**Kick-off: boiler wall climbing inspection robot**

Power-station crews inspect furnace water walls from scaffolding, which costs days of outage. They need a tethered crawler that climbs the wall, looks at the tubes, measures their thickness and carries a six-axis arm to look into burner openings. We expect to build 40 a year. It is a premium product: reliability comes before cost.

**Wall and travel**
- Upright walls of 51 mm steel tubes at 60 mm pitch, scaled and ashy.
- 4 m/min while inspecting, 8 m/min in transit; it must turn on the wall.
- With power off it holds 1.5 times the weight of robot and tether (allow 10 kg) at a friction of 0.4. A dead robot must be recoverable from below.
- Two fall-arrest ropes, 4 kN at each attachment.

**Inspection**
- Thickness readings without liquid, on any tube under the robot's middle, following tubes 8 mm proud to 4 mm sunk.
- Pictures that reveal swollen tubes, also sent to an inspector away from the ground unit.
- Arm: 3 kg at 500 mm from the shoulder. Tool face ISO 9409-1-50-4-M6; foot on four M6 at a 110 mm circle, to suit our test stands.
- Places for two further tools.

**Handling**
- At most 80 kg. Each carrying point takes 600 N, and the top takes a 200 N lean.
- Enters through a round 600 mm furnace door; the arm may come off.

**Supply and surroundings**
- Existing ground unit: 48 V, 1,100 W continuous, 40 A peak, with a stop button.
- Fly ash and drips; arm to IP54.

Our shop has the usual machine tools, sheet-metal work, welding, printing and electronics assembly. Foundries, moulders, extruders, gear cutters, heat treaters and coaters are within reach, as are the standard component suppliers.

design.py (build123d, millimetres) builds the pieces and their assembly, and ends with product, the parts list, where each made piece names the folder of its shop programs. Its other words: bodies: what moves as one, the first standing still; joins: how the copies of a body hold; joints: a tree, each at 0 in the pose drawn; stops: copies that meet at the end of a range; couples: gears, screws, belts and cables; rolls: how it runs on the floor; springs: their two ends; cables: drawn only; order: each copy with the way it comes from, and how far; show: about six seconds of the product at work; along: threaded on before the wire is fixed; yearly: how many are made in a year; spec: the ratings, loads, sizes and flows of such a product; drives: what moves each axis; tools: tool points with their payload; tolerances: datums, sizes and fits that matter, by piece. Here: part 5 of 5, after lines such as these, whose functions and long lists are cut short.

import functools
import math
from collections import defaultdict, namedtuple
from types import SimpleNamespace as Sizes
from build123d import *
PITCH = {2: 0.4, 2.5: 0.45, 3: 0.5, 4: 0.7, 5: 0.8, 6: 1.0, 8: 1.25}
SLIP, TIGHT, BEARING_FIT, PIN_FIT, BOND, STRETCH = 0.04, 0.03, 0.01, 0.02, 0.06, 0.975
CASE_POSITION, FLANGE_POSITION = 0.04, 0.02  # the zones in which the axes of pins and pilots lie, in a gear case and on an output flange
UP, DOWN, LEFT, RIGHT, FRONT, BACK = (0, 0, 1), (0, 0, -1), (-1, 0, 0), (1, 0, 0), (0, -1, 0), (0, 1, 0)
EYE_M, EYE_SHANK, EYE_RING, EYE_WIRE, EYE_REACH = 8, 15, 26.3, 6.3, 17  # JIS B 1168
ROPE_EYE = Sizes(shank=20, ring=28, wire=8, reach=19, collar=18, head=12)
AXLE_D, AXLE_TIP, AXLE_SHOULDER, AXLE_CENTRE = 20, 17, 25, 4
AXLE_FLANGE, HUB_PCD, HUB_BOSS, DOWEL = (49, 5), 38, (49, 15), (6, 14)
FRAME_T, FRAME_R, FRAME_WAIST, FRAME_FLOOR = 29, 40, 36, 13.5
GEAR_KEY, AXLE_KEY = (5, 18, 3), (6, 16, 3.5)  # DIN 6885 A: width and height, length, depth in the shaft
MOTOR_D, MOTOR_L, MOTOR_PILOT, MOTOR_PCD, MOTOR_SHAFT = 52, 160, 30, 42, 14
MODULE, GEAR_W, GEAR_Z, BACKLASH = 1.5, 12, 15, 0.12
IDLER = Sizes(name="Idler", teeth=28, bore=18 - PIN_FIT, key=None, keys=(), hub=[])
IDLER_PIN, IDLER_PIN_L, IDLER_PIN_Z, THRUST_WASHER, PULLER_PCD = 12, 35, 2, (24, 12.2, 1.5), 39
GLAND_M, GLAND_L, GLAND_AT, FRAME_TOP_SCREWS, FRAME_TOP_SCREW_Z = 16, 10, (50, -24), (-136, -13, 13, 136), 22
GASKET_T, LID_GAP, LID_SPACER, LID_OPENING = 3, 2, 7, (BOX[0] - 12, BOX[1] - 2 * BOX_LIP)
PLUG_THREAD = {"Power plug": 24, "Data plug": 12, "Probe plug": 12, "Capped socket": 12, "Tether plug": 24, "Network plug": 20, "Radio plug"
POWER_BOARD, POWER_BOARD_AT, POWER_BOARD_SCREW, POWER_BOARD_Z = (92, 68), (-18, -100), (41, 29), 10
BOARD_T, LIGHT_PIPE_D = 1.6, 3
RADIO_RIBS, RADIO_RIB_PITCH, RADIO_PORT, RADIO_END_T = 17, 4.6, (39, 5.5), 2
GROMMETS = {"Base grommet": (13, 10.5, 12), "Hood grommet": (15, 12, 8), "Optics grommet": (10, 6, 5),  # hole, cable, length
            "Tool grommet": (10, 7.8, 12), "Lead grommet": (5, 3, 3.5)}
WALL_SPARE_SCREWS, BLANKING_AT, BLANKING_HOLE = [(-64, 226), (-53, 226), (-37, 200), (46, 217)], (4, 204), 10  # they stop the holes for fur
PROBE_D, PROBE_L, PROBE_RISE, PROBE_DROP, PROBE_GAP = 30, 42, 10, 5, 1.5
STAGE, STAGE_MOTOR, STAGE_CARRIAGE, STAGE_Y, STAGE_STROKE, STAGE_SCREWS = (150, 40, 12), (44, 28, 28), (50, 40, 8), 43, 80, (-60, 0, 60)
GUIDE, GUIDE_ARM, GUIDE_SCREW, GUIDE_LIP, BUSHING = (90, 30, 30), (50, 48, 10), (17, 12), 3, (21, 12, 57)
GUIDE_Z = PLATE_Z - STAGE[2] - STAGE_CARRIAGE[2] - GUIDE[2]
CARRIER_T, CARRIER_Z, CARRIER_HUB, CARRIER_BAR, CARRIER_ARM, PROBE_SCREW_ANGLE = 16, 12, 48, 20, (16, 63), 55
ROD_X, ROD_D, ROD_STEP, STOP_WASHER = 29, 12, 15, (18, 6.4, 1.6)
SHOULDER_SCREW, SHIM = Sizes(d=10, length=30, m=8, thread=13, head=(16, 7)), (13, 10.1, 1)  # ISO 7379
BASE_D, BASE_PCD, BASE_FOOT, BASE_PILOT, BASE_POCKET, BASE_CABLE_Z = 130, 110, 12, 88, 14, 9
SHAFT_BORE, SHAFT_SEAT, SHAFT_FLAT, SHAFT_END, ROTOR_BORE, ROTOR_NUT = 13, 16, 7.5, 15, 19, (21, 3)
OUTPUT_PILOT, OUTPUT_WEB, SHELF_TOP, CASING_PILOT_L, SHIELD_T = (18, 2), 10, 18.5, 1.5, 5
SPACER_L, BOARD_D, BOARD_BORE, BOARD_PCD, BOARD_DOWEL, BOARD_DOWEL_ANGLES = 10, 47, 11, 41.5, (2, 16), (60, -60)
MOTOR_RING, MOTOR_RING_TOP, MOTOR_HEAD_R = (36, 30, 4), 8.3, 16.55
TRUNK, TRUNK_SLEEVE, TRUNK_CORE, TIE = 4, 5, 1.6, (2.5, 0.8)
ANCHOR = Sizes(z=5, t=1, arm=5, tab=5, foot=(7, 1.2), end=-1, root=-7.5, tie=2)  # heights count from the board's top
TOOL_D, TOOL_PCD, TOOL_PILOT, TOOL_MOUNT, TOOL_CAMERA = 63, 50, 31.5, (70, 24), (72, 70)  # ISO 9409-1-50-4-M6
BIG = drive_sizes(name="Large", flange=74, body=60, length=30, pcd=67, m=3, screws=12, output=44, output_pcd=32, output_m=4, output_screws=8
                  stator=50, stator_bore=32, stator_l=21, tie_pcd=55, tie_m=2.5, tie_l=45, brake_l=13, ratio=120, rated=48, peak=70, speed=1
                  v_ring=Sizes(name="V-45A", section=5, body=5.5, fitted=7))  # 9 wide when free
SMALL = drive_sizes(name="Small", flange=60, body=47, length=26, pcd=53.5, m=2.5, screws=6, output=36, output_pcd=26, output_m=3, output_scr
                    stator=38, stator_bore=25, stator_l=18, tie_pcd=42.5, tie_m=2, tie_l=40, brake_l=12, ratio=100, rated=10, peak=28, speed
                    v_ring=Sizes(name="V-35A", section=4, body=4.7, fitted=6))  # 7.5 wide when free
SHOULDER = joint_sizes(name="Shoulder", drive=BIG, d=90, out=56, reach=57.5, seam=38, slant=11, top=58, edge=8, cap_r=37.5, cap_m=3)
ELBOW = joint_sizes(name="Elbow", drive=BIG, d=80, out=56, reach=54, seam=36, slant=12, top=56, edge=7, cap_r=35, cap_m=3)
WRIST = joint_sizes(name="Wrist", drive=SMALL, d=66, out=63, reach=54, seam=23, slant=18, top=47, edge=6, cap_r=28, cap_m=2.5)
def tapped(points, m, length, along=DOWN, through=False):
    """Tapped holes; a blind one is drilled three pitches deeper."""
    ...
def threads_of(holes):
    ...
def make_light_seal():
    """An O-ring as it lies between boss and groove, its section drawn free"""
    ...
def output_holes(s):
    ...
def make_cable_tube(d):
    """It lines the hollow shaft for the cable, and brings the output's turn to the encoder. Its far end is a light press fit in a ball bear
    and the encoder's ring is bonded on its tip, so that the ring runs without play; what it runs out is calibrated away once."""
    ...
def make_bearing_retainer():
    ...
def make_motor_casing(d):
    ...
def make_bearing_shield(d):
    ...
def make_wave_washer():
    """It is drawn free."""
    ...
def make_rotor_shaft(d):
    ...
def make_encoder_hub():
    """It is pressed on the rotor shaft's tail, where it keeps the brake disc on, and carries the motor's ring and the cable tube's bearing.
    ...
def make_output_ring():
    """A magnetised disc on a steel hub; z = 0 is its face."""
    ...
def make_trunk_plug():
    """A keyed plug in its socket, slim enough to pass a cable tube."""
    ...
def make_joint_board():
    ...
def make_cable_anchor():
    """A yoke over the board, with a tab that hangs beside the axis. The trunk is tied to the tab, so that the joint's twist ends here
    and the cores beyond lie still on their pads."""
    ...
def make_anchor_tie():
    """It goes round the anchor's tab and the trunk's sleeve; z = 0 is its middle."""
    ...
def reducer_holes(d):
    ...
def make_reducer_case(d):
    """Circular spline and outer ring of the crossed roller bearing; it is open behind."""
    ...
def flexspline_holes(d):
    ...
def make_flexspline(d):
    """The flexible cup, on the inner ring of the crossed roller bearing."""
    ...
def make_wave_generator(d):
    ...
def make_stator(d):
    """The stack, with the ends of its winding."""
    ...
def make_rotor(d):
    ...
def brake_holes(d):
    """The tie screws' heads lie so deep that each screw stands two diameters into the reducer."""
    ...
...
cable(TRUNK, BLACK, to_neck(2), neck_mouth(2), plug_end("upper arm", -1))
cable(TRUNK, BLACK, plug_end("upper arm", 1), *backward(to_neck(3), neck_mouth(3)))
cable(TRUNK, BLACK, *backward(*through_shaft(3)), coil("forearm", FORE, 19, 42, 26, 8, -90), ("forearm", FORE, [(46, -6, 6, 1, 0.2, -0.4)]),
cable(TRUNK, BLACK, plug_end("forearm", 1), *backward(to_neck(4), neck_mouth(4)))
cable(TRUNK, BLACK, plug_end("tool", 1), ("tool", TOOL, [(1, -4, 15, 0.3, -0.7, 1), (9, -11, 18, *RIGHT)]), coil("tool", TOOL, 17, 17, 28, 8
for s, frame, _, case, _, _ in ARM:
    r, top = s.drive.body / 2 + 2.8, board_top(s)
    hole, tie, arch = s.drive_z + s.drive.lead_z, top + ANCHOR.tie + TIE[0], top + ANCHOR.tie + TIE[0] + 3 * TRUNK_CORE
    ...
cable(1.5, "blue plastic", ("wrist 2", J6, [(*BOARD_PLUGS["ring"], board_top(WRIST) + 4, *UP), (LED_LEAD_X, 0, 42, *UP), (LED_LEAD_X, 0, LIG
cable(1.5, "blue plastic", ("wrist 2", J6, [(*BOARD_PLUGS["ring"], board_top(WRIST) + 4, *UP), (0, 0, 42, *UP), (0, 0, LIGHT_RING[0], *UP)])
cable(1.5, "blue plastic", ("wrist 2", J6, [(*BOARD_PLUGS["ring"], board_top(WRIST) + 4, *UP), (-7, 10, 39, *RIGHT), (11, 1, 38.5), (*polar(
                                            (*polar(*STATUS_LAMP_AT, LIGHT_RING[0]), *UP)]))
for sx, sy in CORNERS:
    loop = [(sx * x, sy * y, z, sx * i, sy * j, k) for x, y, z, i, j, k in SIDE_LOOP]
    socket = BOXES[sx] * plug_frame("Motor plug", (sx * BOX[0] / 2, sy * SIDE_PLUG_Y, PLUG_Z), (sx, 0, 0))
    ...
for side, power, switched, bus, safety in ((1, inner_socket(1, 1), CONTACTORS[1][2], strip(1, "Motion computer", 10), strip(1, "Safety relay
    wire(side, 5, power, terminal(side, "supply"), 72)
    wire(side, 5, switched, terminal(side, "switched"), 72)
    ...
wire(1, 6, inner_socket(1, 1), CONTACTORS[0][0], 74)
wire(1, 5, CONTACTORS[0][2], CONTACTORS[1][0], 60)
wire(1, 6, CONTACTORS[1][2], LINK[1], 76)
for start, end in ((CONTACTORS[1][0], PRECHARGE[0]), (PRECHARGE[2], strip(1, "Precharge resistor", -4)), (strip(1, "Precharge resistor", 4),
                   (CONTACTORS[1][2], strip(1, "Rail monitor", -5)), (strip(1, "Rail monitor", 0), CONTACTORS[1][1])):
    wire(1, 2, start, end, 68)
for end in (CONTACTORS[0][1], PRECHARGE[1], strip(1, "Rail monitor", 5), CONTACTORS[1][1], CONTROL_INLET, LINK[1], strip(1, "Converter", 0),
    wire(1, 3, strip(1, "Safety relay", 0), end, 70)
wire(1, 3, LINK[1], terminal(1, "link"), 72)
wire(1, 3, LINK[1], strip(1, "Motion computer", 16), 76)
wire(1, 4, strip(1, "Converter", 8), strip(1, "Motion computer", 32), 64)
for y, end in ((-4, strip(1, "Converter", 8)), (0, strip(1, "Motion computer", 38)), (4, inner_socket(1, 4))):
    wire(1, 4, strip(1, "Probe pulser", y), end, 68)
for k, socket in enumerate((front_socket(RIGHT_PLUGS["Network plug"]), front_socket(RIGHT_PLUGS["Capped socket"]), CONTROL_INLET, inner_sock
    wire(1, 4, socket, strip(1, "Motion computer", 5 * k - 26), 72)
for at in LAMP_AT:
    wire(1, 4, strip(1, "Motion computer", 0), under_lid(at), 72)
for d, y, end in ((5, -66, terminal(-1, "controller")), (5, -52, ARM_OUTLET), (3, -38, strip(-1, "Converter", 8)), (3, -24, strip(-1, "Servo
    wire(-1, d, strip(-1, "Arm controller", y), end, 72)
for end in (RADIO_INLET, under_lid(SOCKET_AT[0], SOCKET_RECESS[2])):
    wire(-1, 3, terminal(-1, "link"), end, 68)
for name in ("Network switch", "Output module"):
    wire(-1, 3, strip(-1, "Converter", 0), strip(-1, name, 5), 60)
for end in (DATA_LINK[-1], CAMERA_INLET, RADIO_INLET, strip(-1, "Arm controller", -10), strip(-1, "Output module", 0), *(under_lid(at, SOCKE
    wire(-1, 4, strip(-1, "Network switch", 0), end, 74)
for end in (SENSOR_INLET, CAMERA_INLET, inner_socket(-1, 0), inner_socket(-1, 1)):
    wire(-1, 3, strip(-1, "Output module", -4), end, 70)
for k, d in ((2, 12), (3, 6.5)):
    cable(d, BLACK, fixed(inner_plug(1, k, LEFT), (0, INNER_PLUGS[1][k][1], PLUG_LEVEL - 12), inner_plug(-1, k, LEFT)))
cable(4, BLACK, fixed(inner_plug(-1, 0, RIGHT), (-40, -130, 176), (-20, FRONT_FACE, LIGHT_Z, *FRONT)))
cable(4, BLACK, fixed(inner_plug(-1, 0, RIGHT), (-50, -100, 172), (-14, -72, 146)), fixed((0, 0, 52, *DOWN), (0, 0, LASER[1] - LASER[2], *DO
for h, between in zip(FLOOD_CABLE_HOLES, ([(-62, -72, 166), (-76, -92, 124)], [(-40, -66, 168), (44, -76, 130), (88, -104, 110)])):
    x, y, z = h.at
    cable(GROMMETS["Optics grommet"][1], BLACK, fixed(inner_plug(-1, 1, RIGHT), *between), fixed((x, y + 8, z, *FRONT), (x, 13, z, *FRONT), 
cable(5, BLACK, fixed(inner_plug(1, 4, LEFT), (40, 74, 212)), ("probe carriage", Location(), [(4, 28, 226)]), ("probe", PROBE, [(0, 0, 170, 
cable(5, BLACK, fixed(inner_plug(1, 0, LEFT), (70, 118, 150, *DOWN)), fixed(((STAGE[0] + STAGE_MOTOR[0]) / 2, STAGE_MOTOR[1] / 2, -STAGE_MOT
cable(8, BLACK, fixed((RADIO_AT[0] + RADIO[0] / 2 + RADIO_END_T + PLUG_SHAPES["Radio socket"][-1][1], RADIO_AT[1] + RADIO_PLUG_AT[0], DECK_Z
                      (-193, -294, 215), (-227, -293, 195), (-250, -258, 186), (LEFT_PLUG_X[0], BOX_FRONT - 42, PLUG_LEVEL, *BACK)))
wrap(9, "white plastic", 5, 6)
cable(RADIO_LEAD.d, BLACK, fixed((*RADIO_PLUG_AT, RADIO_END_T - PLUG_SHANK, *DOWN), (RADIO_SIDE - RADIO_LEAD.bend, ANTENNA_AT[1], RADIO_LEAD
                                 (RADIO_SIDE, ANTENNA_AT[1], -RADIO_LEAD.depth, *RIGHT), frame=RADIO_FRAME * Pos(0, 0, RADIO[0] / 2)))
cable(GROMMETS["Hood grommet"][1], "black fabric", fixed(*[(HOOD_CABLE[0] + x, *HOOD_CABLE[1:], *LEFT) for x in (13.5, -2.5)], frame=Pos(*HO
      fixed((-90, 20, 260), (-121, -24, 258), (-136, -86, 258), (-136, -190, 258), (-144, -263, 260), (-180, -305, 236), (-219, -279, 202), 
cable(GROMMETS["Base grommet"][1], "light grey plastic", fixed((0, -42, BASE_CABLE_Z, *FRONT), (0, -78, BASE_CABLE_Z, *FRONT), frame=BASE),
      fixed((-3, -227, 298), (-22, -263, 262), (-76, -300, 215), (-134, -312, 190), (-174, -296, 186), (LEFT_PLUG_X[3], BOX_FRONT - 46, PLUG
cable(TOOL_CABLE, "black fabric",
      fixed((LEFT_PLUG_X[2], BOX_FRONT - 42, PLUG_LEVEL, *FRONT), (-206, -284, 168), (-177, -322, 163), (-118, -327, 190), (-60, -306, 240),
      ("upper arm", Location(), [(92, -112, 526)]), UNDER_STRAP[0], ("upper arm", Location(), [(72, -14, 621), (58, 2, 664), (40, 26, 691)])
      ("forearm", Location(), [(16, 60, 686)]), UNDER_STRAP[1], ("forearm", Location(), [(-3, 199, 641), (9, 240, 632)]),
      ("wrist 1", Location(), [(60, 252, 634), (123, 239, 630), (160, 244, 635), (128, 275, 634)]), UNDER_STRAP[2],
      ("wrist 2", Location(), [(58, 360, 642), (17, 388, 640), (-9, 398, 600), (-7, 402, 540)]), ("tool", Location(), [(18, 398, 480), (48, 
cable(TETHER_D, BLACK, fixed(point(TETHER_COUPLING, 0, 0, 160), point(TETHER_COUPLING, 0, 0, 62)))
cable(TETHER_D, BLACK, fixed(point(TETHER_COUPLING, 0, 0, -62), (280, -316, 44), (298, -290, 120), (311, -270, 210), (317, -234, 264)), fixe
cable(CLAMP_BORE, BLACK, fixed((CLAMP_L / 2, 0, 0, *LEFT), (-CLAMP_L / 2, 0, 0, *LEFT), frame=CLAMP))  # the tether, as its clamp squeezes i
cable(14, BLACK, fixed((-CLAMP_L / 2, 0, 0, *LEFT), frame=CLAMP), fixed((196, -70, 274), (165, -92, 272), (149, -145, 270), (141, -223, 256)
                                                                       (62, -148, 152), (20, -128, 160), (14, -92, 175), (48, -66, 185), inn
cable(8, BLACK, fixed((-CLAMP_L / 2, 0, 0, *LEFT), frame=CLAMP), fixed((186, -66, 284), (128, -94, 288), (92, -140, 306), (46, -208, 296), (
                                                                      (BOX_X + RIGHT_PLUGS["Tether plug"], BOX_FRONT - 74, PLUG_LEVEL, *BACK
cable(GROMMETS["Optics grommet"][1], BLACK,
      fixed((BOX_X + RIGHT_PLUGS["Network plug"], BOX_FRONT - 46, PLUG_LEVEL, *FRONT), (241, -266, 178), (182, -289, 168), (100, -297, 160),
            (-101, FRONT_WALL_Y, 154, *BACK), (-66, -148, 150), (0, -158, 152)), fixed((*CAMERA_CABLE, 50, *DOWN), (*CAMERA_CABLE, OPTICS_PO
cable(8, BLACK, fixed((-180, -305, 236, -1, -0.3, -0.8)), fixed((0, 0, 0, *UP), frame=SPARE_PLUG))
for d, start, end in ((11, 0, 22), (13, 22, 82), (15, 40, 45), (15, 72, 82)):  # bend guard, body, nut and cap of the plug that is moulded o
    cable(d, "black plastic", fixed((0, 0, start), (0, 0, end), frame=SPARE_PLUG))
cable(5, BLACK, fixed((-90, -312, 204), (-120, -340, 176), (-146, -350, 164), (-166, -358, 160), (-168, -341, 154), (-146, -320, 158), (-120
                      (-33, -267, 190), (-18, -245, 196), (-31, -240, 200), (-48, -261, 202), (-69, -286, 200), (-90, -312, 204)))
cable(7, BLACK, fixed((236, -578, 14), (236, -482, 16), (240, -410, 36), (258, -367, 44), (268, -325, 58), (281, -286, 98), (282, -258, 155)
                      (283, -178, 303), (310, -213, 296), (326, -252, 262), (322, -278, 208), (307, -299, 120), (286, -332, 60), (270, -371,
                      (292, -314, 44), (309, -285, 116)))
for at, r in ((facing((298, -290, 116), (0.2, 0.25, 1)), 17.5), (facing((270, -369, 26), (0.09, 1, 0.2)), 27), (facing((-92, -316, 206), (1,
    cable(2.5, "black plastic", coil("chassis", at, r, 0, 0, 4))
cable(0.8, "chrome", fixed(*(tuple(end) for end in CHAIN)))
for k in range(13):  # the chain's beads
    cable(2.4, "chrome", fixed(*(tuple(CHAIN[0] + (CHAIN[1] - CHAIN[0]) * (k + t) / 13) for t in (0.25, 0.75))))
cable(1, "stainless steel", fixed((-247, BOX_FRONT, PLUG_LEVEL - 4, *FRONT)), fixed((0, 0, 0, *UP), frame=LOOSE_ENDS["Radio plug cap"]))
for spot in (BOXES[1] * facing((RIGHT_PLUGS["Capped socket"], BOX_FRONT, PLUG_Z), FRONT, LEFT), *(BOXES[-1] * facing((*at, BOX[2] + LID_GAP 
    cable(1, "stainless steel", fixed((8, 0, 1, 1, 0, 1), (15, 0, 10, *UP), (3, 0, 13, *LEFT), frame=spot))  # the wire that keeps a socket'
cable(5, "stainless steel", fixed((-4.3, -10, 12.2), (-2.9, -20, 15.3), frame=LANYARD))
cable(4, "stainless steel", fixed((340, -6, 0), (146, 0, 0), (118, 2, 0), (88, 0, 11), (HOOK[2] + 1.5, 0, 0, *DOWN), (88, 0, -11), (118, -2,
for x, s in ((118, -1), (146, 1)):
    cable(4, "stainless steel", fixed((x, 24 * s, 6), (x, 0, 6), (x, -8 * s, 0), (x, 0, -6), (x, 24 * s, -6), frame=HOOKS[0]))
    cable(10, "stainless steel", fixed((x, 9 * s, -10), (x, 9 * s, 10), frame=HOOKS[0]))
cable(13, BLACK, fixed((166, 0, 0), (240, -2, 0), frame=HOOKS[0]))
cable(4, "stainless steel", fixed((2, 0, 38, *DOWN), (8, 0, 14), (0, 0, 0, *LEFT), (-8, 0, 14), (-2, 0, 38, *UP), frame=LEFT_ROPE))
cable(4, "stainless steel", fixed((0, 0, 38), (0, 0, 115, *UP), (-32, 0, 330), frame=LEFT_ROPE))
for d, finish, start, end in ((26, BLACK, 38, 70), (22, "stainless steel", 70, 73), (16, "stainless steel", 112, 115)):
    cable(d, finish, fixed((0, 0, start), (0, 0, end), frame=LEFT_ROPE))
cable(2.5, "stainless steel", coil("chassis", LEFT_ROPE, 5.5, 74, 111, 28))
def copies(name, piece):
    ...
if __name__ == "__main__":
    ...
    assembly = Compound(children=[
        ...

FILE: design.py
        *copies("Large bearing shield", make_bearing_shield(BIG)),  # Large bearing shield
        *copies("Large rotor shaft", make_rotor_shaft(BIG)),  # Large rotor shaft
        *copies("Large cable tube", make_cable_tube(BIG)),  # Large cable tube
        *copies("Small motor casing", make_motor_casing(SMALL)),  # Small motor casing
        *copies("Small bearing shield", make_bearing_shield(SMALL)),  # Small bearing shield
        *copies("Small rotor shaft", make_rotor_shaft(SMALL)),  # Small rotor shaft
        *copies("Small cable tube", make_cable_tube(SMALL)),  # Small cable tube
        *copies("Encoder hub", make_encoder_hub()),  # Encoder hub
        *copies("Bearing retainer", make_bearing_retainer()),  # Bearing retainer
        *copies("Cable anchor", make_cable_anchor()),  # Cable anchor
        *copies("Joint board", make_joint_board()),  # Joint board
        *copies("Large reducer case", make_reducer_case(BIG)),  # Large reducer case
        *copies("Large flexspline", make_flexspline(BIG)),  # Large flexspline
        *copies("Large wave generator", make_wave_generator(BIG)),  # Large wave generator
        *copies("Large stator", make_stator(BIG)),  # Large stator
        *copies("Large rotor", make_rotor(BIG)),  # Large rotor
        *copies("Large brake", make_brake(BIG)),  # Large brake
        *copies("Large brake disc", make_brake_disc(BIG)),  # Large brake disc
        *copies("Large V ring", make_v_ring(BIG)),  # Large V ring
        *copies("Small reducer case", make_reducer_case(SMALL)),  # Small reducer case
        *copies("Small flexspline", make_flexspline(SMALL)),  # Small flexspline
        *copies("Small wave generator", make_wave_generator(SMALL)),  # Small wave generator
        *copies("Small stator", make_stator(SMALL)),  # Small stator
        *copies("Small rotor", make_rotor(SMALL)),  # Small rotor
        *copies("Small brake", make_brake(SMALL)),  # Small brake
        *copies("Small brake disc", make_brake_disc(SMALL)),  # Small brake disc
        *copies("Small V ring", make_v_ring(SMALL)),  # Small V ring
        *copies("Motor encoder ring", make_washer(*MOTOR_RING)),  # Motor encoder ring
        *copies("Output encoder ring", make_output_ring()),  # Output encoder ring
        *copies("Wave washer", make_wave_washer()),  # Wave washer
        *copies("Rotor nut", make_ring_nut(SHAFT_SEAT, *ROTOR_NUT)),  # Rotor nut
        *copies("Anchor tie", make_anchor_tie()),  # Anchor tie
        *copies("Large lead tie", make_strap(BIG.body, TRUNK, TIE)),  # Large lead tie
        *copies("Small lead tie", make_strap(SMALL.body, TRUNK, TIE)),  # Small lead tie
        *copies("Trunk plug", make_trunk_plug()),  # Trunk plug
        *copies("End plug", make_trunk_plug()),  # End plug
        *copies("Tube bearing outer ring", make_bearing("6701", "outer")),  # Tube bearing outer ring
        *copies("Tube bearing inner ring", make_bearing("6701", "inner")),  # Tube bearing inner ring
        *copies("LED ring", make_led_ring()),  # LED ring
        *copies("Light seal", make_light_seal()),  # Light seal
        *copies("Button", make_button()),  # Button
        *copies("Tool camera", make_tool_camera()),  # Tool camera
        *copies("Upper arm strap", make_strap(STRAPS[0][3])),  # Upper arm strap
        *copies("Forearm strap", make_strap(STRAPS[1][3])),  # Forearm strap
        *copies("Wrist strap", make_strap(STRAPS[2][3])),  # Wrist strap
        *copies("Gearmotor", make_gearmotor()),  # Gearmotor
        *copies("Gearmotor shaft", make_gearmotor_shaft()),  # Gearmotor shaft
        *copies("Magnet ring", make_magnet_ring()),  # Magnet ring
        *copies("Axle nut", make_ring_nut(AXLE_D, 32, 6)),  # Axle nut
        *copies("Gear key", make_key(GEAR_KEY)),  # Gear key
        *copies("Axle key", make_key(AXLE_KEY)),  # Axle key
        *copies("Cover seal", make_cover_seal()),  # Cover seal
        *copies("Servo drive", make_unit("Servo drive")),  # Servo drive
        *copies("Motion computer", make_unit("Motion computer")),  # Motion computer
        *copies("Converter", make_unit("Converter")),  # Converter
        *copies("Arm controller", make_unit("Arm controller")),  # Arm controller
        *copies("Probe pulser", make_unit("Probe pulser")),  # Probe pulser
        *copies("Safety relay", make_unit("Safety relay")),  # Safety relay
        *copies("Contactor", make_unit("Contactor")),  # Contactor
        *copies("Precharge resistor", make_unit("Precharge resistor")),  # Precharge resistor
        *copies("Precharge relay", make_unit("Precharge relay")),  # Precharge relay
        *copies("Rail monitor", make_unit("Rail monitor")),  # Rail monitor
        *copies("Network switch", make_unit("Network switch")),  # Network switch
        *copies("Output module", make_unit("Output module")),  # Output module
        *copies("Capped socket", make_plug("Capped socket")),  # Capped socket
        *copies("Power plug", make_plug("Power plug")),  # Power plug
        *copies("Data plug", make_plug("Data plug")),  # Data plug
        *copies("Probe plug", make_plug("Probe plug")),  # Probe plug
        *copies("Tether plug", make_plug("Tether plug")),  # Tether plug
        *copies("Network plug", make_plug("Network plug")),  # Network plug
        *copies("Radio plug", make_plug("Radio plug")),  # Radio plug
        *copies("Radio socket", make_plug("Radio socket")),  # Radio socket
        *copies("Signal plug", make_plug("Signal plug")),  # Signal plug
        *copies("Arm plug", make_plug("Arm plug")),  # Arm plug
        *copies("Motor plug", make_plug("Motor plug")),  # Motor plug
        *copies("Green lamp", make_plug("Lamp")),  # Green lamp
        *copies("Yellow lamp", make_plug("Lamp")),  # Yellow lamp
        *copies("Red lamp", make_plug("Lamp")),  # Red lamp
        *copies("Ring nut M12", make_ring_nut(12)),  # Ring nut M12
        *copies("Ring nut M16", make_ring_nut(16)),  # Ring nut M16
        *copies("Ring nut M20", make_ring_nut(20)),  # Ring nut M20
        *copies("Ring nut M24", make_ring_nut(24)),  # Ring nut M24
        *copies("Dust caps", make_dust_cap()),  # Dust caps
        *copies("Latch", make_latch()),  # Latch
        *copies("Radio module", make_radio_module()),  # Radio module
        *copies("Antenna", make_antenna()),  # Antenna
        *copies("Radio lamp", make_push_in(LIGHT_PIPE_D, 4.5, RADIO_END_T)),  # Radio lamp
        *copies("Status lamp", make_status_lamp()),  # Status lamp
        *copies("Blanking plug", make_push_in(BLANKING_HOLE, 15, 6)),  # Blanking plug
        *copies("Tilt sensor", make_tilt_sensor()),  # Tilt sensor
        *copies("Tether coupling", make_tether_coupling()),  # Tether coupling
        *copies("Arm plug cap", make_socket_cap(22, 10)),  # Arm plug cap
        *copies("Radio plug cap", make_socket_cap(10, 22)),  # Radio plug cap
        *copies("Work light", make_work_light()),  # Work light
        *copies("Wall camera", make_optics_unit((29, 29, 18), 16)),  # Wall camera
        *copies("Line laser", make_line_laser()),  # Line laser
        *copies("Camera lamp", make_optics_unit((29, 26, 14), 22)),  # Camera lamp
        *copies("Thickness probe", make_probe()),  # Thickness probe
        *copies("Stage rail", make_stage_rail()),  # Stage rail
        *copies("Stage carriage", make_stage_carriage()),  # Stage carriage
        *copies("Ball bushing", make_washer(BUSHING[0], BUSHING[1] + PIN_FIT, BUSHING[2])),  # Ball bushing
        *copies("Shoulder screw", make_shoulder_screw()),  # Shoulder screw
        *copies("Eye bolt", make_eye_bolt()),  # Eye bolt
        *copies("Rope eye", make_rope_eye()),  # Rope eye
        *copies("Rope eye bolt", make_rope_eye_bolt()),  # Rope eye bolt
        *copies("Snap hook", make_snap_hook()),  # Snap hook
        *copies("Hook gate", make_hook_gate()),  # Hook gate
        *copies("Lanyard", make_lanyard()),  # Lanyard
        *copies("Needle bearing", make_washer(IDLER.bore + TIGHT, IDLER_PIN + SLIP, GEAR_W)),  # Needle bearing
        *copies("Idler pin", make_dowel(IDLER_PIN + BEARING_FIT, IDLER_PIN_L)),  # Idler pin
        *copies("Thrust washer", make_washer(*THRUST_WASHER)),  # Thrust washer
        *copies("Board spacer", make_spacer(2, SPACER_L, 4)),  # Board spacer
        *copies("Anchor spacer", make_washer(4, 2.2, ANCHOR.z)),  # Anchor spacer
        *copies("Box spacer", make_spacer(3, POWER_BOARD_Z, 0)),  # Box spacer
        *copies("Lid spacer", make_washer(LID_SPACER, 3.2, LID_GAP)),  # Lid spacer
        *copies("Corner seal", make_corner_seal()),  # Corner seal
        *copies("Base grommet", make_grommet("Base grommet")),  # Base grommet
        *copies("Hood grommet", make_grommet("Hood grommet")),  # Hood grommet
        *copies("Optics grommet", make_grommet("Optics grommet")),  # Optics grommet
        *copies("Tool grommet", make_grommet("Tool grommet")),  # Tool grommet
        *copies("Lead grommet", make_grommet("Lead grommet")),  # Lead grommet
        *copies("Window liner", make_window_liner()),  # Window liner
        *copies("Stop washer", make_washer(*STOP_WASHER)),  # Stop washer
        *copies("Shim", make_washer(*SHIM)),  # Shim
        *copies("Rotor bearing outer ring", make_bearing("6803", "outer")),  # Rotor bearing outer ring
        *copies("Rotor bearing inner ring", make_bearing("6803", "inner")),  # Rotor bearing inner ring
        *copies("Gear side bearing outer ring", make_bearing("6004", "outer")),  # Gear side bearing outer ring
        *copies("Gear side bearing inner ring", make_bearing("6004", "inner")),  # Gear side bearing inner ring
        *copies("Cheek bearing outer ring", make_bearing("6903", "outer")),  # Cheek bearing outer ring
        *copies("Cheek bearing inner ring", make_bearing("6903", "inner")),  # Cheek bearing inner ring
        *copies("Pinion bearing outer ring", make_bearing("6805", "outer")),  # Pinion bearing outer ring
        *copies("Pinion bearing inner ring", make_bearing("6805", "inner")),  # Pinion bearing inner ring
        *copies("Probe roller outer ring", make_bearing("6900", "outer")),  # Probe roller outer ring
        *copies("Probe roller inner ring", make_bearing("6900", "inner")),  # Probe roller inner ring
        *copies("Dowel 2x16", make_dowel(*BOARD_DOWEL)),  # Dowel 2x16
        *copies("Dowel 3x8", make_dowel(3, 8)),  # Dowel 3x8
        *copies("Dowel 6x14", make_dowel(*DOWEL)),  # Dowel 6x14
        *copies("Clinch nut", make_clinch_nut()),  # Clinch nut
        *copies("Gland", make_gland()),  # Gland
        *copies("Sunk screw M3x10", make_screw(SUNK, 3, 10)),  # Sunk screw M3x10
        *copies("Sunk screw M3x12", make_screw(SUNK, 3, 12)),  # Sunk screw M3x12
        *copies("Sunk screw M4x12", make_screw(SUNK, 4, 12)),  # Sunk screw M4x12
        *copies("Sunk screw M4x20", make_screw(SUNK, 4, 20)),  # Sunk screw M4x20
        *copies("Sunk screw M5x20", make_screw(SUNK, 5, 20)),  # Sunk screw M5x20
        *copies("Sunk screw M6x20", make_screw(SUNK, 6, 20)),  # Sunk screw M6x20
        *copies("Set screw M5x12", make_screw(SET, 5, 12)),  # Set screw M5x12
        *copies("Cap screw M2x5", make_screw(CAP, 2, 5)),  # Cap screw M2x5
        *copies("Cap screw M2x12", make_screw(CAP, 2, 12)),  # Cap screw M2x12
        *copies("Cap screw M2x40", make_screw(CAP, 2, 40)),  # Cap screw M2x40
        *copies("Cap screw M2.5x12", make_screw(CAP, 2.5, 12)),  # Cap screw M2.5x12
        *copies("Cap screw M2.5x45", make_screw(CAP, 2.5, 45)),  # Cap screw M2.5x45
        *copies("Cap screw M3x8", make_screw(CAP, 3, 8)),  # Cap screw M3x8
        *copies("Cap screw M3x12", make_screw(CAP, 3, 12)),  # Cap screw M3x12
        *copies("Cap screw M3x16", make_screw(CAP, 3, 16)),  # Cap screw M3x16
        *copies("Cap screw M3x30", make_screw(CAP, 3, 30)),  # Cap screw M3x30
        *copies("Cap screw M4x8", make_screw(CAP, 4, 8)),  # Cap screw M4x8
        *copies("Cap screw M4x10", make_screw(CAP, 4, 10)),  # Cap screw M4x10
        *copies("Cap screw M4x12", make_screw(CAP, 4, 12)),  # Cap screw M4x12
        *copies("Cap screw M4x14", make_screw(CAP, 4, 14)),  # Cap screw M4x14
        *copies("Cap screw M4x16", make_screw(CAP, 4, 16)),  # Cap screw M4x16
        *copies("Cap screw M4x20", make_screw(CAP, 4, 20)),  # Cap screw M4x20
        *copies("Cap screw M5x20", make_screw(CAP, 5, 20)),  # Cap screw M5x20
        *copies("Cap screw M6x12", make_screw(CAP, 6, 12)),  # Cap screw M6x12
        *copies("Cap screw M6x16", make_screw(CAP, 6, 16)),  # Cap screw M6x16
        *copies("Cap screw M6x20", make_screw(CAP, 6, 20)),  # Cap screw M6x20
        *copies("Cap screw M6x25", make_screw(CAP, 6, 25)),  # Cap screw M6x25
        *copies("Cap screw M6x35", make_screw(CAP, 6, 35)),  # Cap screw M6x35
        *copies("Button screw M3x6", make_screw(BUTTON, 3, 6)),  # Button screw M3x6
        *copies("Button screw M3x8", make_screw(BUTTON, 3, 8)),  # Button screw M3x8
        *copies("Button screw M4x4", make_screw(BUTTON, 4, 4)),  # Button screw M4x4
        *copies("Button screw M4x10", make_screw(BUTTON, 4, 10)),  # Button screw M4x10
        *copies("Button screw M4x12", make_screw(BUTTON, 4, 12)),  # Button screw M4x12
    ])

ALUMINIUM, CASTING = "aluminium 6061-T6", "aluminium A356"
SILVER, STEEL, DARK, WHITE, GREY, RED = "anodised aluminium", "stainless steel", "#25282a paint", "#e6e8e8 paint", "#b4babd paint", "#96182f paint"
BIG_REDUCER = "strain wave reducer unit size 17, 120:1, 51 N m average, 70 N m peak, with crossed roller bearing for a moment of 64 N m running and 160 N m static"
SMALL_REDUCER = "strain wave reducer unit size 14, 100:1, with crossed roller bearing, 11 N m average, 28 N m peak"
BIG_MOTOR, SMALL_MOTOR = "frameless brushless motor 50 x 15, 48 V, 0.58 N m, 1.75 N m peak", "frameless brushless motor 38 x 12, 48 V, 0.23 N m, 0.75 N m peak"
# The brakes give 60 and 20 N m at the joints: more than the rated load, and less than the reducers' peak
BIG_BRAKE, SMALL_BRAKE = "spring-applied brake 60 mm, 48 V, 0.5 N m", "spring-applied brake 47 mm, 48 V, 0.2 N m"
GEARMOTOR = "brushless servo gearmotor 52 mm, 48 V 150 W, planetary 100:1, 45 rpm, 24 N m, 45 N m peak, with encoder and spring-applied brake of 0.4 N m"
SWIVEL_EYE = "swivel eye bolt M8 x 20, EN 1677-1, forged and tempered, working load 0.4 t in any direction, breaking load 16 kN"
CROSS_STAGE = "covered ball screw stage 40 x 20, stroke 80, with stepper motor and driver, 24 V 10 W, 60 N"


def made(folder, material, finish, **more):
    return {"folder": folder, "material": material, "finish": finish, **more}


def bought(name, finish, grams, **more):
    return {"bought": name, "finish": finish, "grams": grams, **more}


def grommet_name(name):
    return "sleeve grommet for a hole of {} and a cable of {}, {} long".format(*GROMMETS[name])


def v_ring_name(d):
    return f"V-ring seal {d.v_ring.name} for a shaft of {d.output}, fitted width {d.v_ring.fitted}"


def thread(male, d, pitch, z0, z1):
    return {"male": male, "d": d, "pitch": pitch, "from": [0, 0, z0], "to": [0, 0, z1]}


def unit(name, words, grams):
    return bought(words, DARK, grams, threads=threads_of(tapped(unit_screws(name), 3, 7, UP)))


def plug_thread(name):
    return [thread(True, PLUG_THREAD[name], 1, 0, -PLUG_SHANK)]


def pin_holes(zone, *rows):
    """Each row is the places, height and diameter of holes that are bored or reamed in one set-up."""
    return [{"at": [round(p[0], 3), round(p[1], 3), z], "d": round(d, 2), "size": "H7", "position": zone} for points, z, d in rows for p in points]


def output_tolerances(s):
    d, dowel = s.drive, output_holes(s)[s.drive.output_screws]
    hole, pilot = pin_holes(FLANGE_POSITION, ([dowel.at], -1, dowel.d)), [(OUTPUT_PILOT[0] - SLIP) / 2, 0, 1]
    return {"datums": [[d.output / 2 - 1, 0, 0], pilot, hole[0]["at"]], "features": [*hole, {"at": pilot, "size": "h6", "position": FLANGE_POSITION}]}


product = {
    "name": "Boiler wall climbing inspection robot",
    "yearly": 40,
    "pieces": {
        "Chassis plate": made("chassis_plate", ALUMINIUM, SILVER),
        "Deck": made("deck", ALUMINIUM, SILVER),
        "Post": made("post", ALUMINIUM, SILVER),
        "Front wall": made("front_wall", ALUMINIUM, SILVER),
        "Rear wall": made("rear_wall", ALUMINIUM, SILVER),

        "Eye plate": made("eye_plate", ALUMINIUM, SILVER),
        "Handle": made("handle", "aluminium 6061-T4", SILVER),
        "Side frame": made("side_frame", ALUMINIUM, SILVER),
        "Gear cover": made("gear_cover", ALUMINIUM, SILVER),
        "Cheek": made("cheek", ALUMINIUM, SILVER),
        "Axle": made("axle", "aluminium 7075-T6", SILVER),
        "Roller hub": made("roller_hub", ALUMINIUM, "#8a5a38 anodised aluminium"),
        "Drive hub": made("drive_hub", ALUMINIUM, "#8a5a38 anodised aluminium"),
        "Drum": made("drum", ALUMINIUM, SILVER),
        "Pole ring": made("pole_ring", "mild steel S235", "nickel"),
        "Guard ring": made("guard_ring", ALUMINIUM, SILVER),
        "Tread": made("tread", "cast polyurethane", "#4a4322 rubber"),
        "Gear": made("gear", "case-hardening steel 16MnCr5", "blackened steel"),
        "Idler": made("idler", "case-hardening steel 16MnCr5", "blackened steel"),
        "Pinion": made("pinion", "case-hardening steel 16MnCr5", "blackened steel"),
        "Scraper": made("scraper", "phosphor bronze", "bronze", flexible=True),
        "Right box": made("right_box", "aluminium 5052-H32", DARK),
        "Right lid": made("right_lid", ALUMINIUM, DARK),
        "Left box": made("left_box", "aluminium 5052-H32", DARK),
        "Left lid": made("left_lid", ALUMINIUM, DARK),
        "Lid gasket": made("lid_gasket", "foam", "black rubber"),
        "Power board": made("power_board", "FR4", "green plastic"),
        "Radio case": made("radio_case", "aluminium 6063-T6", SILVER),
        "Radio panel": made("radio_panel", ALUMINIUM, SILVER),
        "Radio end": made("radio_end", ALUMINIUM, SILVER),
        "Sensor hood": made("sensor_hood", ALUMINIUM, DARK),
        "Clamp top": made("clamp_top", ALUMINIUM, WHITE),
        "Clamp bottom": made("clamp_bottom", ALUMINIUM, WHITE),
        "Right bracket": made("right_bracket", ALUMINIUM, SILVER),
        "Left bracket": made("left_bracket", ALUMINIUM, SILVER),
        "Optics housing": made("optics_housing", ALUMINIUM, SILVER),
        "Optics window": made("optics_window", "acrylic", "clear"),
        "Laser holder": made("laser_holder", ALUMINIUM, SILVER),
        "Probe guide": made("probe_guide", ALUMINIUM, SILVER),
        "Probe rod": made("probe_rod", "steel C45", "chrome"),
        "Probe carrier": made("probe_carrier", ALUMINIUM, SILVER),
        "Probe spring": made("probe_spring", "stainless steel 304", STEEL),
        "Probe shoe": made("probe_shoe", "stainless steel 420", STEEL),
        "Probe roller": made("probe_roller", "acetal (POM)", "black plastic"),
        "Arm seat": made("arm_seat", ALUMINIUM, SILVER),
        "Stop block": made("stop_block", ALUMINIUM, SILVER),
        "Arm adapter": made("arm_adapter", ALUMINIUM, SILVER),
        "Base": made("base", ALUMINIUM, GREY),
        "Upper arm": made("upper_arm", ALUMINIUM, GREY),
        "Forearm": made("forearm", CASTING, GREY),
        "Trim ring": made("trim_ring", ALUMINIUM, "polished aluminium"),
        "Shoulder housing": made("shoulder_housing", CASTING, RED),
        "Shoulder cap": made("shoulder_cap", ALUMINIUM, SILVER),
        "Shoulder cap gasket": made("shoulder_cap_gasket", "rubber NBR", BLACK),
        "Shoulder output flange": made("shoulder_output_flange", ALUMINIUM, SILVER),
        "Shoulder band": made("shoulder_band", "silicone", "#d5d8d6 rubber"),
        "Elbow housing": made("elbow_housing", CASTING, RED),
        "Elbow cap": made("elbow_cap", ALUMINIUM, SILVER),
        "Elbow cap gasket": made("elbow_cap_gasket", "rubber NBR", BLACK),
        "Elbow output flange": made("elbow_output_flange", ALUMINIUM, SILVER),
        "Elbow band": made("elbow_band", "silicone", "#d5d8d6 rubber"),
        "Wrist housing": made("wrist_housing", CASTING, RED),
        "Wrist cap": made("wrist_cap", ALUMINIUM, SILVER),
        "Wrist cap gasket": made("wrist_cap_gasket", "rubber NBR", BLACK),
        "Wrist output flange": made("wrist_output_flange", ALUMINIUM, SILVER),
        "Wrist band": made("wrist_band", "silicone", "#d5d8d6 rubber"),
        "Light cap": made("light_cap", ALUMINIUM, SILVER),
        "Light ring": made("light_ring", "acrylic", "#d8f6f2 plastic"),
        "Tool flange": made("tool_flange", ALUMINIUM, SILVER),
        "Camera mount": made("camera_mount", ALUMINIUM, DARK),
        "Large motor casing": made("large_motor_casing", ALUMINIUM, SILVER),
        "Large bearing shield": made("large_bearing_shield", ALUMINIUM, SILVER),
        "Large rotor shaft": made("large_rotor_shaft", "steel C45", "blackened steel"),
        "Large cable tube": made("large_cable_tube", ALUMINIUM, SILVER),
        "Small motor casing": made("small_motor_casing", ALUMINIUM, SILVER),
        "Small bearing shield": made("small_bearing_shield", ALUMINIUM, SILVER),
        "Small rotor shaft": made("small_rotor_shaft", "steel C45", "blackened steel"),
        "Small cable tube": made("small_cable_tube", ALUMINIUM, SILVER),
        "Encoder hub": made("encoder_hub", ALUMINIUM, SILVER),
        "Bearing retainer": made("bearing_retainer", "stainless steel 304", STEEL),
        "Cable anchor": made("cable_anchor", "aluminium 5052-H32", "aluminium"),
        "Joint board": made("joint_board", "FR4", "green plastic"),
        "Large reducer case": bought(BIG_REDUCER, STEEL, 250, threads=threads_of(reducer_holes(BIG))),
        "Large flexspline": bought(BIG_REDUCER, STEEL, 170, threads=threads_of(flexspline_holes(BIG))),
        "Large wave generator": bought(BIG_REDUCER, STEEL, 45),
        "Large stator": bought(BIG_MOTOR, "copper", 100),
        "Large rotor": bought(BIG_MOTOR, STEEL, 35),
        "Large brake": bought(BIG_BRAKE, "blackened steel", 130, threads=threads_of(brake_holes(BIG))),
        "Large brake disc": bought(BIG_BRAKE, STEEL, 20),
        "Large V ring": bought(v_ring_name(BIG), BLACK, 4, material="rubber NBR"),
        "Small reducer case": bought(SMALL_REDUCER, STEEL, 140, threads=threads_of(reducer_holes(SMALL))),
        "Small flexspline": bought(SMALL_REDUCER, STEEL, 100, threads=threads_of(flexspline_holes(SMALL))),
        "Small wave generator": bought(SMALL_REDUCER, STEEL, 30),
        "Small stator": bought(SMALL_MOTOR, "copper", 65),
        "Small rotor": bought(SMALL_MOTOR, STEEL, 20),
        "Small brake": bought(SMALL_BRAKE, "blackened steel", 80, threads=threads_of(brake_holes(SMALL))),
        "Small brake disc": bought(SMALL_BRAKE, STEEL, 14),
        "Small V ring": bought(v_ring_name(SMALL), BLACK, 2.5, material="rubber NBR"),
        "Motor encoder ring": bought("ferrite encoder ring 36 x 30 x 4, 52 poles of 2 mm", "black plastic", 4.5),
        "Output encoder ring": bought("nonius encoder disc 29 mm, 32 and 31 pole pairs, on a steel hub with a bore of 11", "nickel", 8),
        "Wave washer": bought("wave washer 22 x 25.6 x 0.4 with three waves, 1.4 high, 68 N/mm", "blackened steel", 0.4, material="spring steel", flexible=True),
        "Rotor nut": bought("slotted lock nut M16x1, 21 x 3", "blackened steel", 3, threads=[thread(False, SHAFT_SEAT, 1, 0, ROTOR_NUT[1])]),
        "Anchor tie": bought("heat-resistant cable tie 2.5 x 100", "black plastic", 0.1, material="PA6", flexible=True),
        "Large lead tie": bought("heat-resistant cable tie 2.5 x 250", "black plastic", 0.5, material="PA6", flexible=True),
        "Small lead tie": bought("heat-resistant cable tie 2.5 x 200", "black plastic", 0.4, material="PA6", flexible=True),
        "Trunk plug": bought("keyed inline plug and socket, 48 V 10 A, 2 power and 2 signal poles", "black plastic", 2),
        "End plug": bought("keyed inline plug in a blind socket, 48 V, 2 power and 2 signal poles", "black plastic", 2),
        "Tube bearing outer ring": bought("ball bearing 6701 ZZ 12 x 18 x 4", STEEL, 2),
        "Tube bearing inner ring": bought("ball bearing 6701 ZZ 12 x 18 x 4", STEEL, 1),
        "LED ring": bought("LED ring 12 V 0.5 W", WHITE, 4),
        "Light seal": bought("O-ring 44 x 1.5, translucent, 60 Shore A", "white rubber", 0.3, material="silicone"),
        "Button": bought("flat push button 32 mm, 24 V", "dark grey plastic", 12),
        "Tool camera": bought("inspection camera with lamp ring, 24 V 6 W, IP67", DARK, 320, threads=threads_of(TOOL_CAMERA_HOLES)),
        "Upper arm strap": bought("hook-and-loop strap 28 x 300", "black fabric", 6, material="fabric"),
        "Forearm strap": bought("hook-and-loop strap 28 x 250", "black fabric", 6, material="fabric"),
        "Wrist strap": bought("hook-and-loop strap 28 x 280", "black fabric", 6, material="fabric"),
        "Gearmotor": bought(GEARMOTOR, DARK, 1220, threads=threads_of(GEARMOTOR_HOLES)),
        "Gearmotor shaft": bought(GEARMOTOR, STEEL, 70),
        "Magnet ring": bought("neodymium ring magnet N48H 104 x 76.15 x 27.9, magnetised along its axis", "nickel", 824),
        "Axle nut": bought("slotted lock nut KM4 M20x1", STEEL, 19, threads=[thread(False, AXLE_D, 1, 0, 6)]),
        "Gear key": bought("parallel key DIN 6885 A 5x5x18", STEEL, 3, material="steel C45"),
        "Axle key": bought("parallel key DIN 6885 A 6x6x16", STEEL, 4, material="steel C45"),
        "Cover seal": bought("O-ring 138 x 1.5", BLACK, 1, material="rubber NBR"),
        "Servo drive": unit("Servo drive", "servo drive 48 V 10 A with separate 24 V logic supply, brake output, brake release input and braking resistor", 220),
        "Motion computer": unit("Motion computer", "fanless motion computer with PoE ports, 24 V 20 W", 420),
        "Converter": unit("Converter", "DC converter 48 V to 24 V 100 W", 160),
        "Arm controller": unit("Arm controller", "arm controller 48 V 20 A with separate 24 V logic supply, soft-start output and braking resistor", 1100),
        "Probe pulser": unit("Probe pulser", "EMAT pulser and receiver module, 24 V 12 W, 4 MHz bursts of 1 kV", 180),
        "Safety relay": unit("Safety relay", "two-channel safety relay, 24 V 3 W, with delayed contacts, feedback loop and monitored reset", 150),
        "Contactor": unit("Contactor", "DC contactor 60 V 50 A with mirror contact, coil 24 V 3 W", 90),
        "Precharge resistor": unit("Precharge resistor", "aluminium-housed resistor 47 ohm 50 W", 30),
        "Precharge relay": unit("Precharge relay", "relay with forcibly guided contacts, 60 V 2 A, coil 24 V 0.7 W", 35),
        "Rail monitor": unit("Rail monitor", "DC voltage monitoring relay, 6 to 60 V, set to 45 V, supply 24 V 1 W", 55),
        "Network switch": unit("Network switch", "embedded gigabit Ethernet switch, 8 ports, 24 V 3 W", 60),
        "Output module": unit("Output module", "Ethernet output module, 8 outputs of 24 V 2 A, with serial port", 65),
        "Capped socket": bought("panel socket M12 with screw cap", "chrome", 14, threads=plug_thread("Capped socket")),
        "Power plug": bought("panel socket with keyed plug M24, 48 V 45 A, 2 power and 10 signal poles", "black plastic", 85, threads=plug_thread("Power plug")),
        "Data plug": bought("panel socket with keyed plug M12, X-coded, 8 poles, for gigabit Ethernet", "nickel", 26, threads=plug_thread("Data plug")),
        "Probe plug": bought("coaxial panel socket with SHV plug, M12", "nickel", 28, threads=plug_thread("Probe plug")),
        "Tether plug": bought("panel socket with keyed plug M24, 60 V 2 A, 12 poles", "black plastic", 80, threads=plug_thread("Tether plug")),
        "Network plug": bought("panel socket with keyed plug RJ45 M20", "black plastic", 30, threads=plug_thread("Network plug")),
        "Radio plug": bought("panel socket with keyed push-pull plug M12, 60 V 5 A, 6 poles", "chrome", 30, threads=plug_thread("Radio plug")),
        "Radio socket": bought("short panel socket with screwed plug M12, 60 V 5 A, 6 poles", "chrome", 22, threads=plug_thread("Radio socket")),
        "Signal plug": bought("panel socket with keyed plug M12, 30 V 2 A, 8 poles", "black plastic", 22, threads=plug_thread("Signal plug")),
        "Arm plug": bought("panel socket with keyed plug M16, 48 V 20 A", "chrome", 55, threads=plug_thread("Arm plug")),
        "Motor plug": bought("panel socket with angled keyed plug M16, 48 V 10 A, 12 poles", "black plastic", 50, threads=plug_thread("Motor plug")),
        "Green lamp": bought("panel lamp M12 24 V, green", "#14753a plastic", 8, threads=plug_thread("Lamp")),
        "Yellow lamp": bought("panel lamp M12 24 V, yellow", "#b8b83a plastic", 8, threads=plug_thread("Lamp")),
        "Red lamp": bought("panel lamp M12 24 V, red", "#ff6a3a plastic", 8, threads=plug_thread("Lamp")),
        "Ring nut M12": bought("slotted ring nut M12x1", "nickel", 3, threads=[thread(False, 12, 1, 0, 3)]),
        "Ring nut M16": bought("slotted ring nut M16x1", "nickel", 4, threads=[thread(False, 16, 1, 0, 3)]),
        "Ring nut M20": bought("slotted ring nut M20x1", "nickel", 5, threads=[thread(False, 20, 1, 0, 3)]),
        "Ring nut M24": bought("slotted ring nut M24x1", "nickel", 6, threads=[thread(False, 24, 1, 0, 3)]),
        "Dust caps": bought("pair of dust caps on a collar", "yellow rubber", 10, material="rubber"),
        "Latch": bought("toggle latch with keeper", STEEL, 16),
        "Radio module": bought("data radio module 48 V 3 W, wireless LAN, 2.4 GHz, 100 mW, with antenna socket", "green plastic", 70, threads=[thread(True, 6, 0.75, 0, 8)]),
        "Antenna": bought("stub antenna 2.4 GHz, 10 x 50, with a nut for the radio's socket", "black plastic", 8, threads=[thread(False, 6, 0.75, 0, 7)]),
        "Radio lamp": bought("push-in light pipe 3 mm, green", "#7be08a plastic", 0.1, material="acrylic"),
        "Status lamp": bought("LED lamp 3 mm with resistor and leads, 12 V 0.1 W, blue", "#1238b8 plastic", 0.3),
        "Blanking plug": bought("blanking plug for a hole of 10", BLACK, 1, material="rubber EPDM"),
        "Tilt sensor": bought("tilt and heading sensor 24 V", DARK, 60),
        "Tether coupling": bought("circular cable coupling, 48 V 45 A, 2 power and 12 signal poles", "chrome", 220),
        "Arm plug cap": bought("socket cap M16 on a bead chain", "chrome", 10),
        "Radio plug cap": bought("push-pull socket cap on a wire", "chrome", 6),
        "Work light": bought("LED work light 24 V 10 W", "white plastic", 120),
        "Wall camera": bought("network board camera HD with lens, PoE 48 V 2 W", DARK, 45, threads=threads_of(OPTICS_UNIT_HOLES)),
        "Line laser": bought("line laser module 12 x 36, 520 nm, class 2M, 24 V 1 W", DARK, 14),
        "Camera lamp": bought("sealed LED flood lamp 24 V 3 W", WHITE, 30, threads=threads_of(OPTICS_UNIT_HOLES)),
        "Thickness probe": bought("electromagnetic acoustic thickness probe 30 mm", STEEL, 180),
        "Stage rail": bought(CROSS_STAGE, DARK, 520, threads=threads_of(STAGE_HOLES)),
        "Stage carriage": bought(CROSS_STAGE, STEEL, 110, threads=threads_of(CARRIAGE_HOLES)),
        "Ball bushing": bought("sealed linear ball bearing LM12LUU 12 x 21 x 57", STEEL, 80),
        "Shoulder screw": bought("shoulder screw ISO 7379 10x30 M8", STEEL, 33, threads=[thread(True, SHOULDER_SCREW.m, PITCH[SHOULDER_SCREW.m], 0, -SHOULDER_SCREW.thread)]),
        "Eye bolt": bought("eye bolt JIS B 1168 M8, stainless", STEEL, 33, threads=[thread(True, EYE_M, PITCH[EYE_M], 0, -EYE_SHANK)]),
        "Rope eye": bought(SWIVEL_EYE, "zinc steel", 38, material="alloy steel 42CrMo4"),
        "Rope eye bolt": bought(SWIVEL_EYE, "zinc steel", 13, material="alloy steel 42CrMo4", threads=[thread(True, EYE_M, PITCH[EYE_M], 0, -ROPE_EYE.shank)]),
        "Snap hook": bought("snap hook 8 x 100 with screw gate, 12 kN", STEEL, 62),
        "Hook gate": bought("snap hook 8 x 100 with screw gate, 12 kN", STEEL, 13),
        "Lanyard": bought("wire rope lanyard 1.5 mm with two crimped eyes", STEEL, 3),
        "Needle bearing": bought("drawn cup needle bearing HK1212", STEEL, 9),
        "Idler pin": bought("hardened dowel pin ISO 8734 12x35", STEEL, 31),

        "Thrust washer": bought("bronze thrust washer 12 x 24 x 1.5", "bronze", 4),
        "Board spacer": bought("hexagon spacer M2x10, male and female", "brass", 0.6, threads=[thread(True, 2, 0.4, 0, -4), thread(False, 2, 0.4, SPACER_L, SPACER_L - 5)]),
        "Anchor spacer": bought("spacer sleeve 2.2 x 4 x 5", "brass", 0.4),
        "Box spacer": bought("hexagon spacer M3x10, female", "brass", 1.5, threads=[thread(False, 3, 0.5, 0, POWER_BOARD_Z)]),
        "Lid spacer": bought("spacer washer 3.2 x 7 x 2", STEEL, 0.5),
        "Corner seal": bought("bead of polyurethane sealant", BLACK, 2, material="rubber"),
        "Base grommet": bought(grommet_name("Base grommet"), BLACK, 1, material="rubber EPDM"),
        "Hood grommet": bought(grommet_name("Hood grommet"), BLACK, 1, material="rubber EPDM"),
        "Optics grommet": bought(grommet_name("Optics grommet"), BLACK, 1, material="rubber EPDM"),
        "Tool grommet": bought(grommet_name("Tool grommet"), BLACK, 1, material="rubber EPDM"),
        "Lead grommet": bought(grommet_name("Lead grommet"), BLACK, 0.1, material="rubber EPDM"),
        "Window liner": bought("self-adhesive edge strip 10 x 2", BLACK, 3, material="rubber EPDM"),
        "Stop washer": bought("large washer ISO 7093 M6", STEEL, 3),
        "Shim": bought("shim washer 10 x 13 x 1", STEEL, 0.4),
        "Rotor bearing outer ring": {"bought": "BEARING 6803"},
        "Rotor bearing inner ring": {"bought": "BEARING 6803"},
        "Gear side bearing outer ring": {"bought": "BEARING 6004"},
        "Gear side bearing inner ring": {"bought": "BEARING 6004"},
        "Cheek bearing outer ring": {"bought": "BEARING 6903"},
        "Cheek bearing inner ring": {"bought": "BEARING 6903"},
        "Pinion bearing outer ring": {"bought": "BEARING 6805"},
        "Pinion bearing inner ring": {"bought": "BEARING 6805"},
        "Probe roller outer ring": {"bought": "BEARING 6900"},
        "Probe roller inner ring": {"bought": "BEARING 6900"},
        "Dowel 2x16": {"bought": "ISO2338 2x16"},
        "Dowel 3x8": {"bought": "ISO2338 3x8"},
        "Dowel 6x14": {"bought": "ISO2338 6x14"},
        "Clinch nut": {"bought": "CLINCH M3"},
        "Gland": bought("low cable gland M16x1.5 for a cable of 10, 10 high, with its seal in the thread", "nickel", 20, threads=[thread(True, GLAND_M, 1.5, 0, -8)]),
        **{name: {"bought": f"{standard} M{m}x{length}", "finish": STEEL} for name, (standard, m, length) in screw_kinds.items()},
    },
    "bodies": dict(bodies),
    "joins": joins,
    "joints": joints,
    "stops": [{"joint": "probe", "at": -PROBE_DROP, "between": ["Stop washer-1", "Ball bushing-1"]}, {"joint": "probe", "at": PROBE_RISE, "between": ["Probe rod-1", "Probe guide-1"]},
              *({"joint": "traverse", "at": s * STAGE_STROKE / 2, "between": ["Stage carriage-1", "Stage rail-1"]} for s in (1, -1))],
    "couples": couples,
    "springs": [{"copy": f"Probe spring-{k}", "from": ["probe", point(CARRIER_AT, x, 0, CARRIER_T)], "to": ["probe carriage", [x, 0, GUIDE_Z]]} for k, x in ((1, -ROD_X), (2, ROD_X))],
    "rolls": {"along": list(BACK), "wheels": wheels},
    "drives": drives,
    "tools": [{"on": "Tool flange-1", "at": point(TOOL, 0, 0, 0), "payload_kg": 3}],
    "tolerances": {
        "Side frame": {"datums": [[0, 0, FRAME_T], *([*p, FRAME_T - 1] for p in COVER_DOWELS)],
                       "features": pin_holes(CASE_POSITION, (COVER_DOWELS, FRAME_T - 1, DOWEL[0] - PIN_FIT), (IDLERS_AT, FRAME_FLOOR - 1, IDLER_PIN - PIN_FIT), (MOTORS_AT, 1, MOTOR_PILOT))},
        "Gear cover": {"datums": [[0, 0, 0], *([*p, 1] for p in COVER_DOWELS)],
                       "features": pin_holes(CASE_POSITION, (COVER_DOWELS, 1, COVER_HOLES["dowels"][0].d), (IDLERS_AT, 1, PIN_SEAT[0]), (MOTORS_AT, 1, PINION_SEAT[0]))},
        **{f"{s.name} output flange": output_tolerances(s) for s in (SHOULDER, ELBOW, WRIST)},
        "together": [["Axle", "Drive hub"]]},
    "cables": cables,
    "order": groups + order,
    "show": [{"light": True, "seconds": 0.3}, {"move": {"roll": 350, "traverse": 30}, "seconds": 1.5}, {"move": {"J1": 45, "J2": -20, "J3": 15, "J4": 5, "J6": -185}, "seconds": 1.2},
             {"move": {"J1": -45, "J5": 50, "J6": 185, "traverse": -30}, "seconds": 1.8}, {"move": {"J1": 0, "J2": 15, "J3": -10, "J4": -45, "J5": -30}, "seconds": 1.2},
             {"move": {"roll": 0, "traverse": 0, "J2": 0, "J3": 0, "J4": 0, "J5": 0, "J6": 0}, "seconds": 1.8}],
    "spec": {"grams": 60000, "volts": 48, "watts": 1100, "mates": [["Tool flange-1", f"PCD {TOOL_PCD}"], ["Base-1", f"PCD {BASE_PCD}"]],
             "loads": [{"on": "Handle-1", "newtons": 600, "way": list(UP)}, {"on": "Deck-1", "newtons": 200, "way": list(DOWN)},
                       *({"on": anchor, "newtons": 4000, "way": list(BACK)} for anchor in ("Rope eye-1", "Rope eye-2"))]},
}
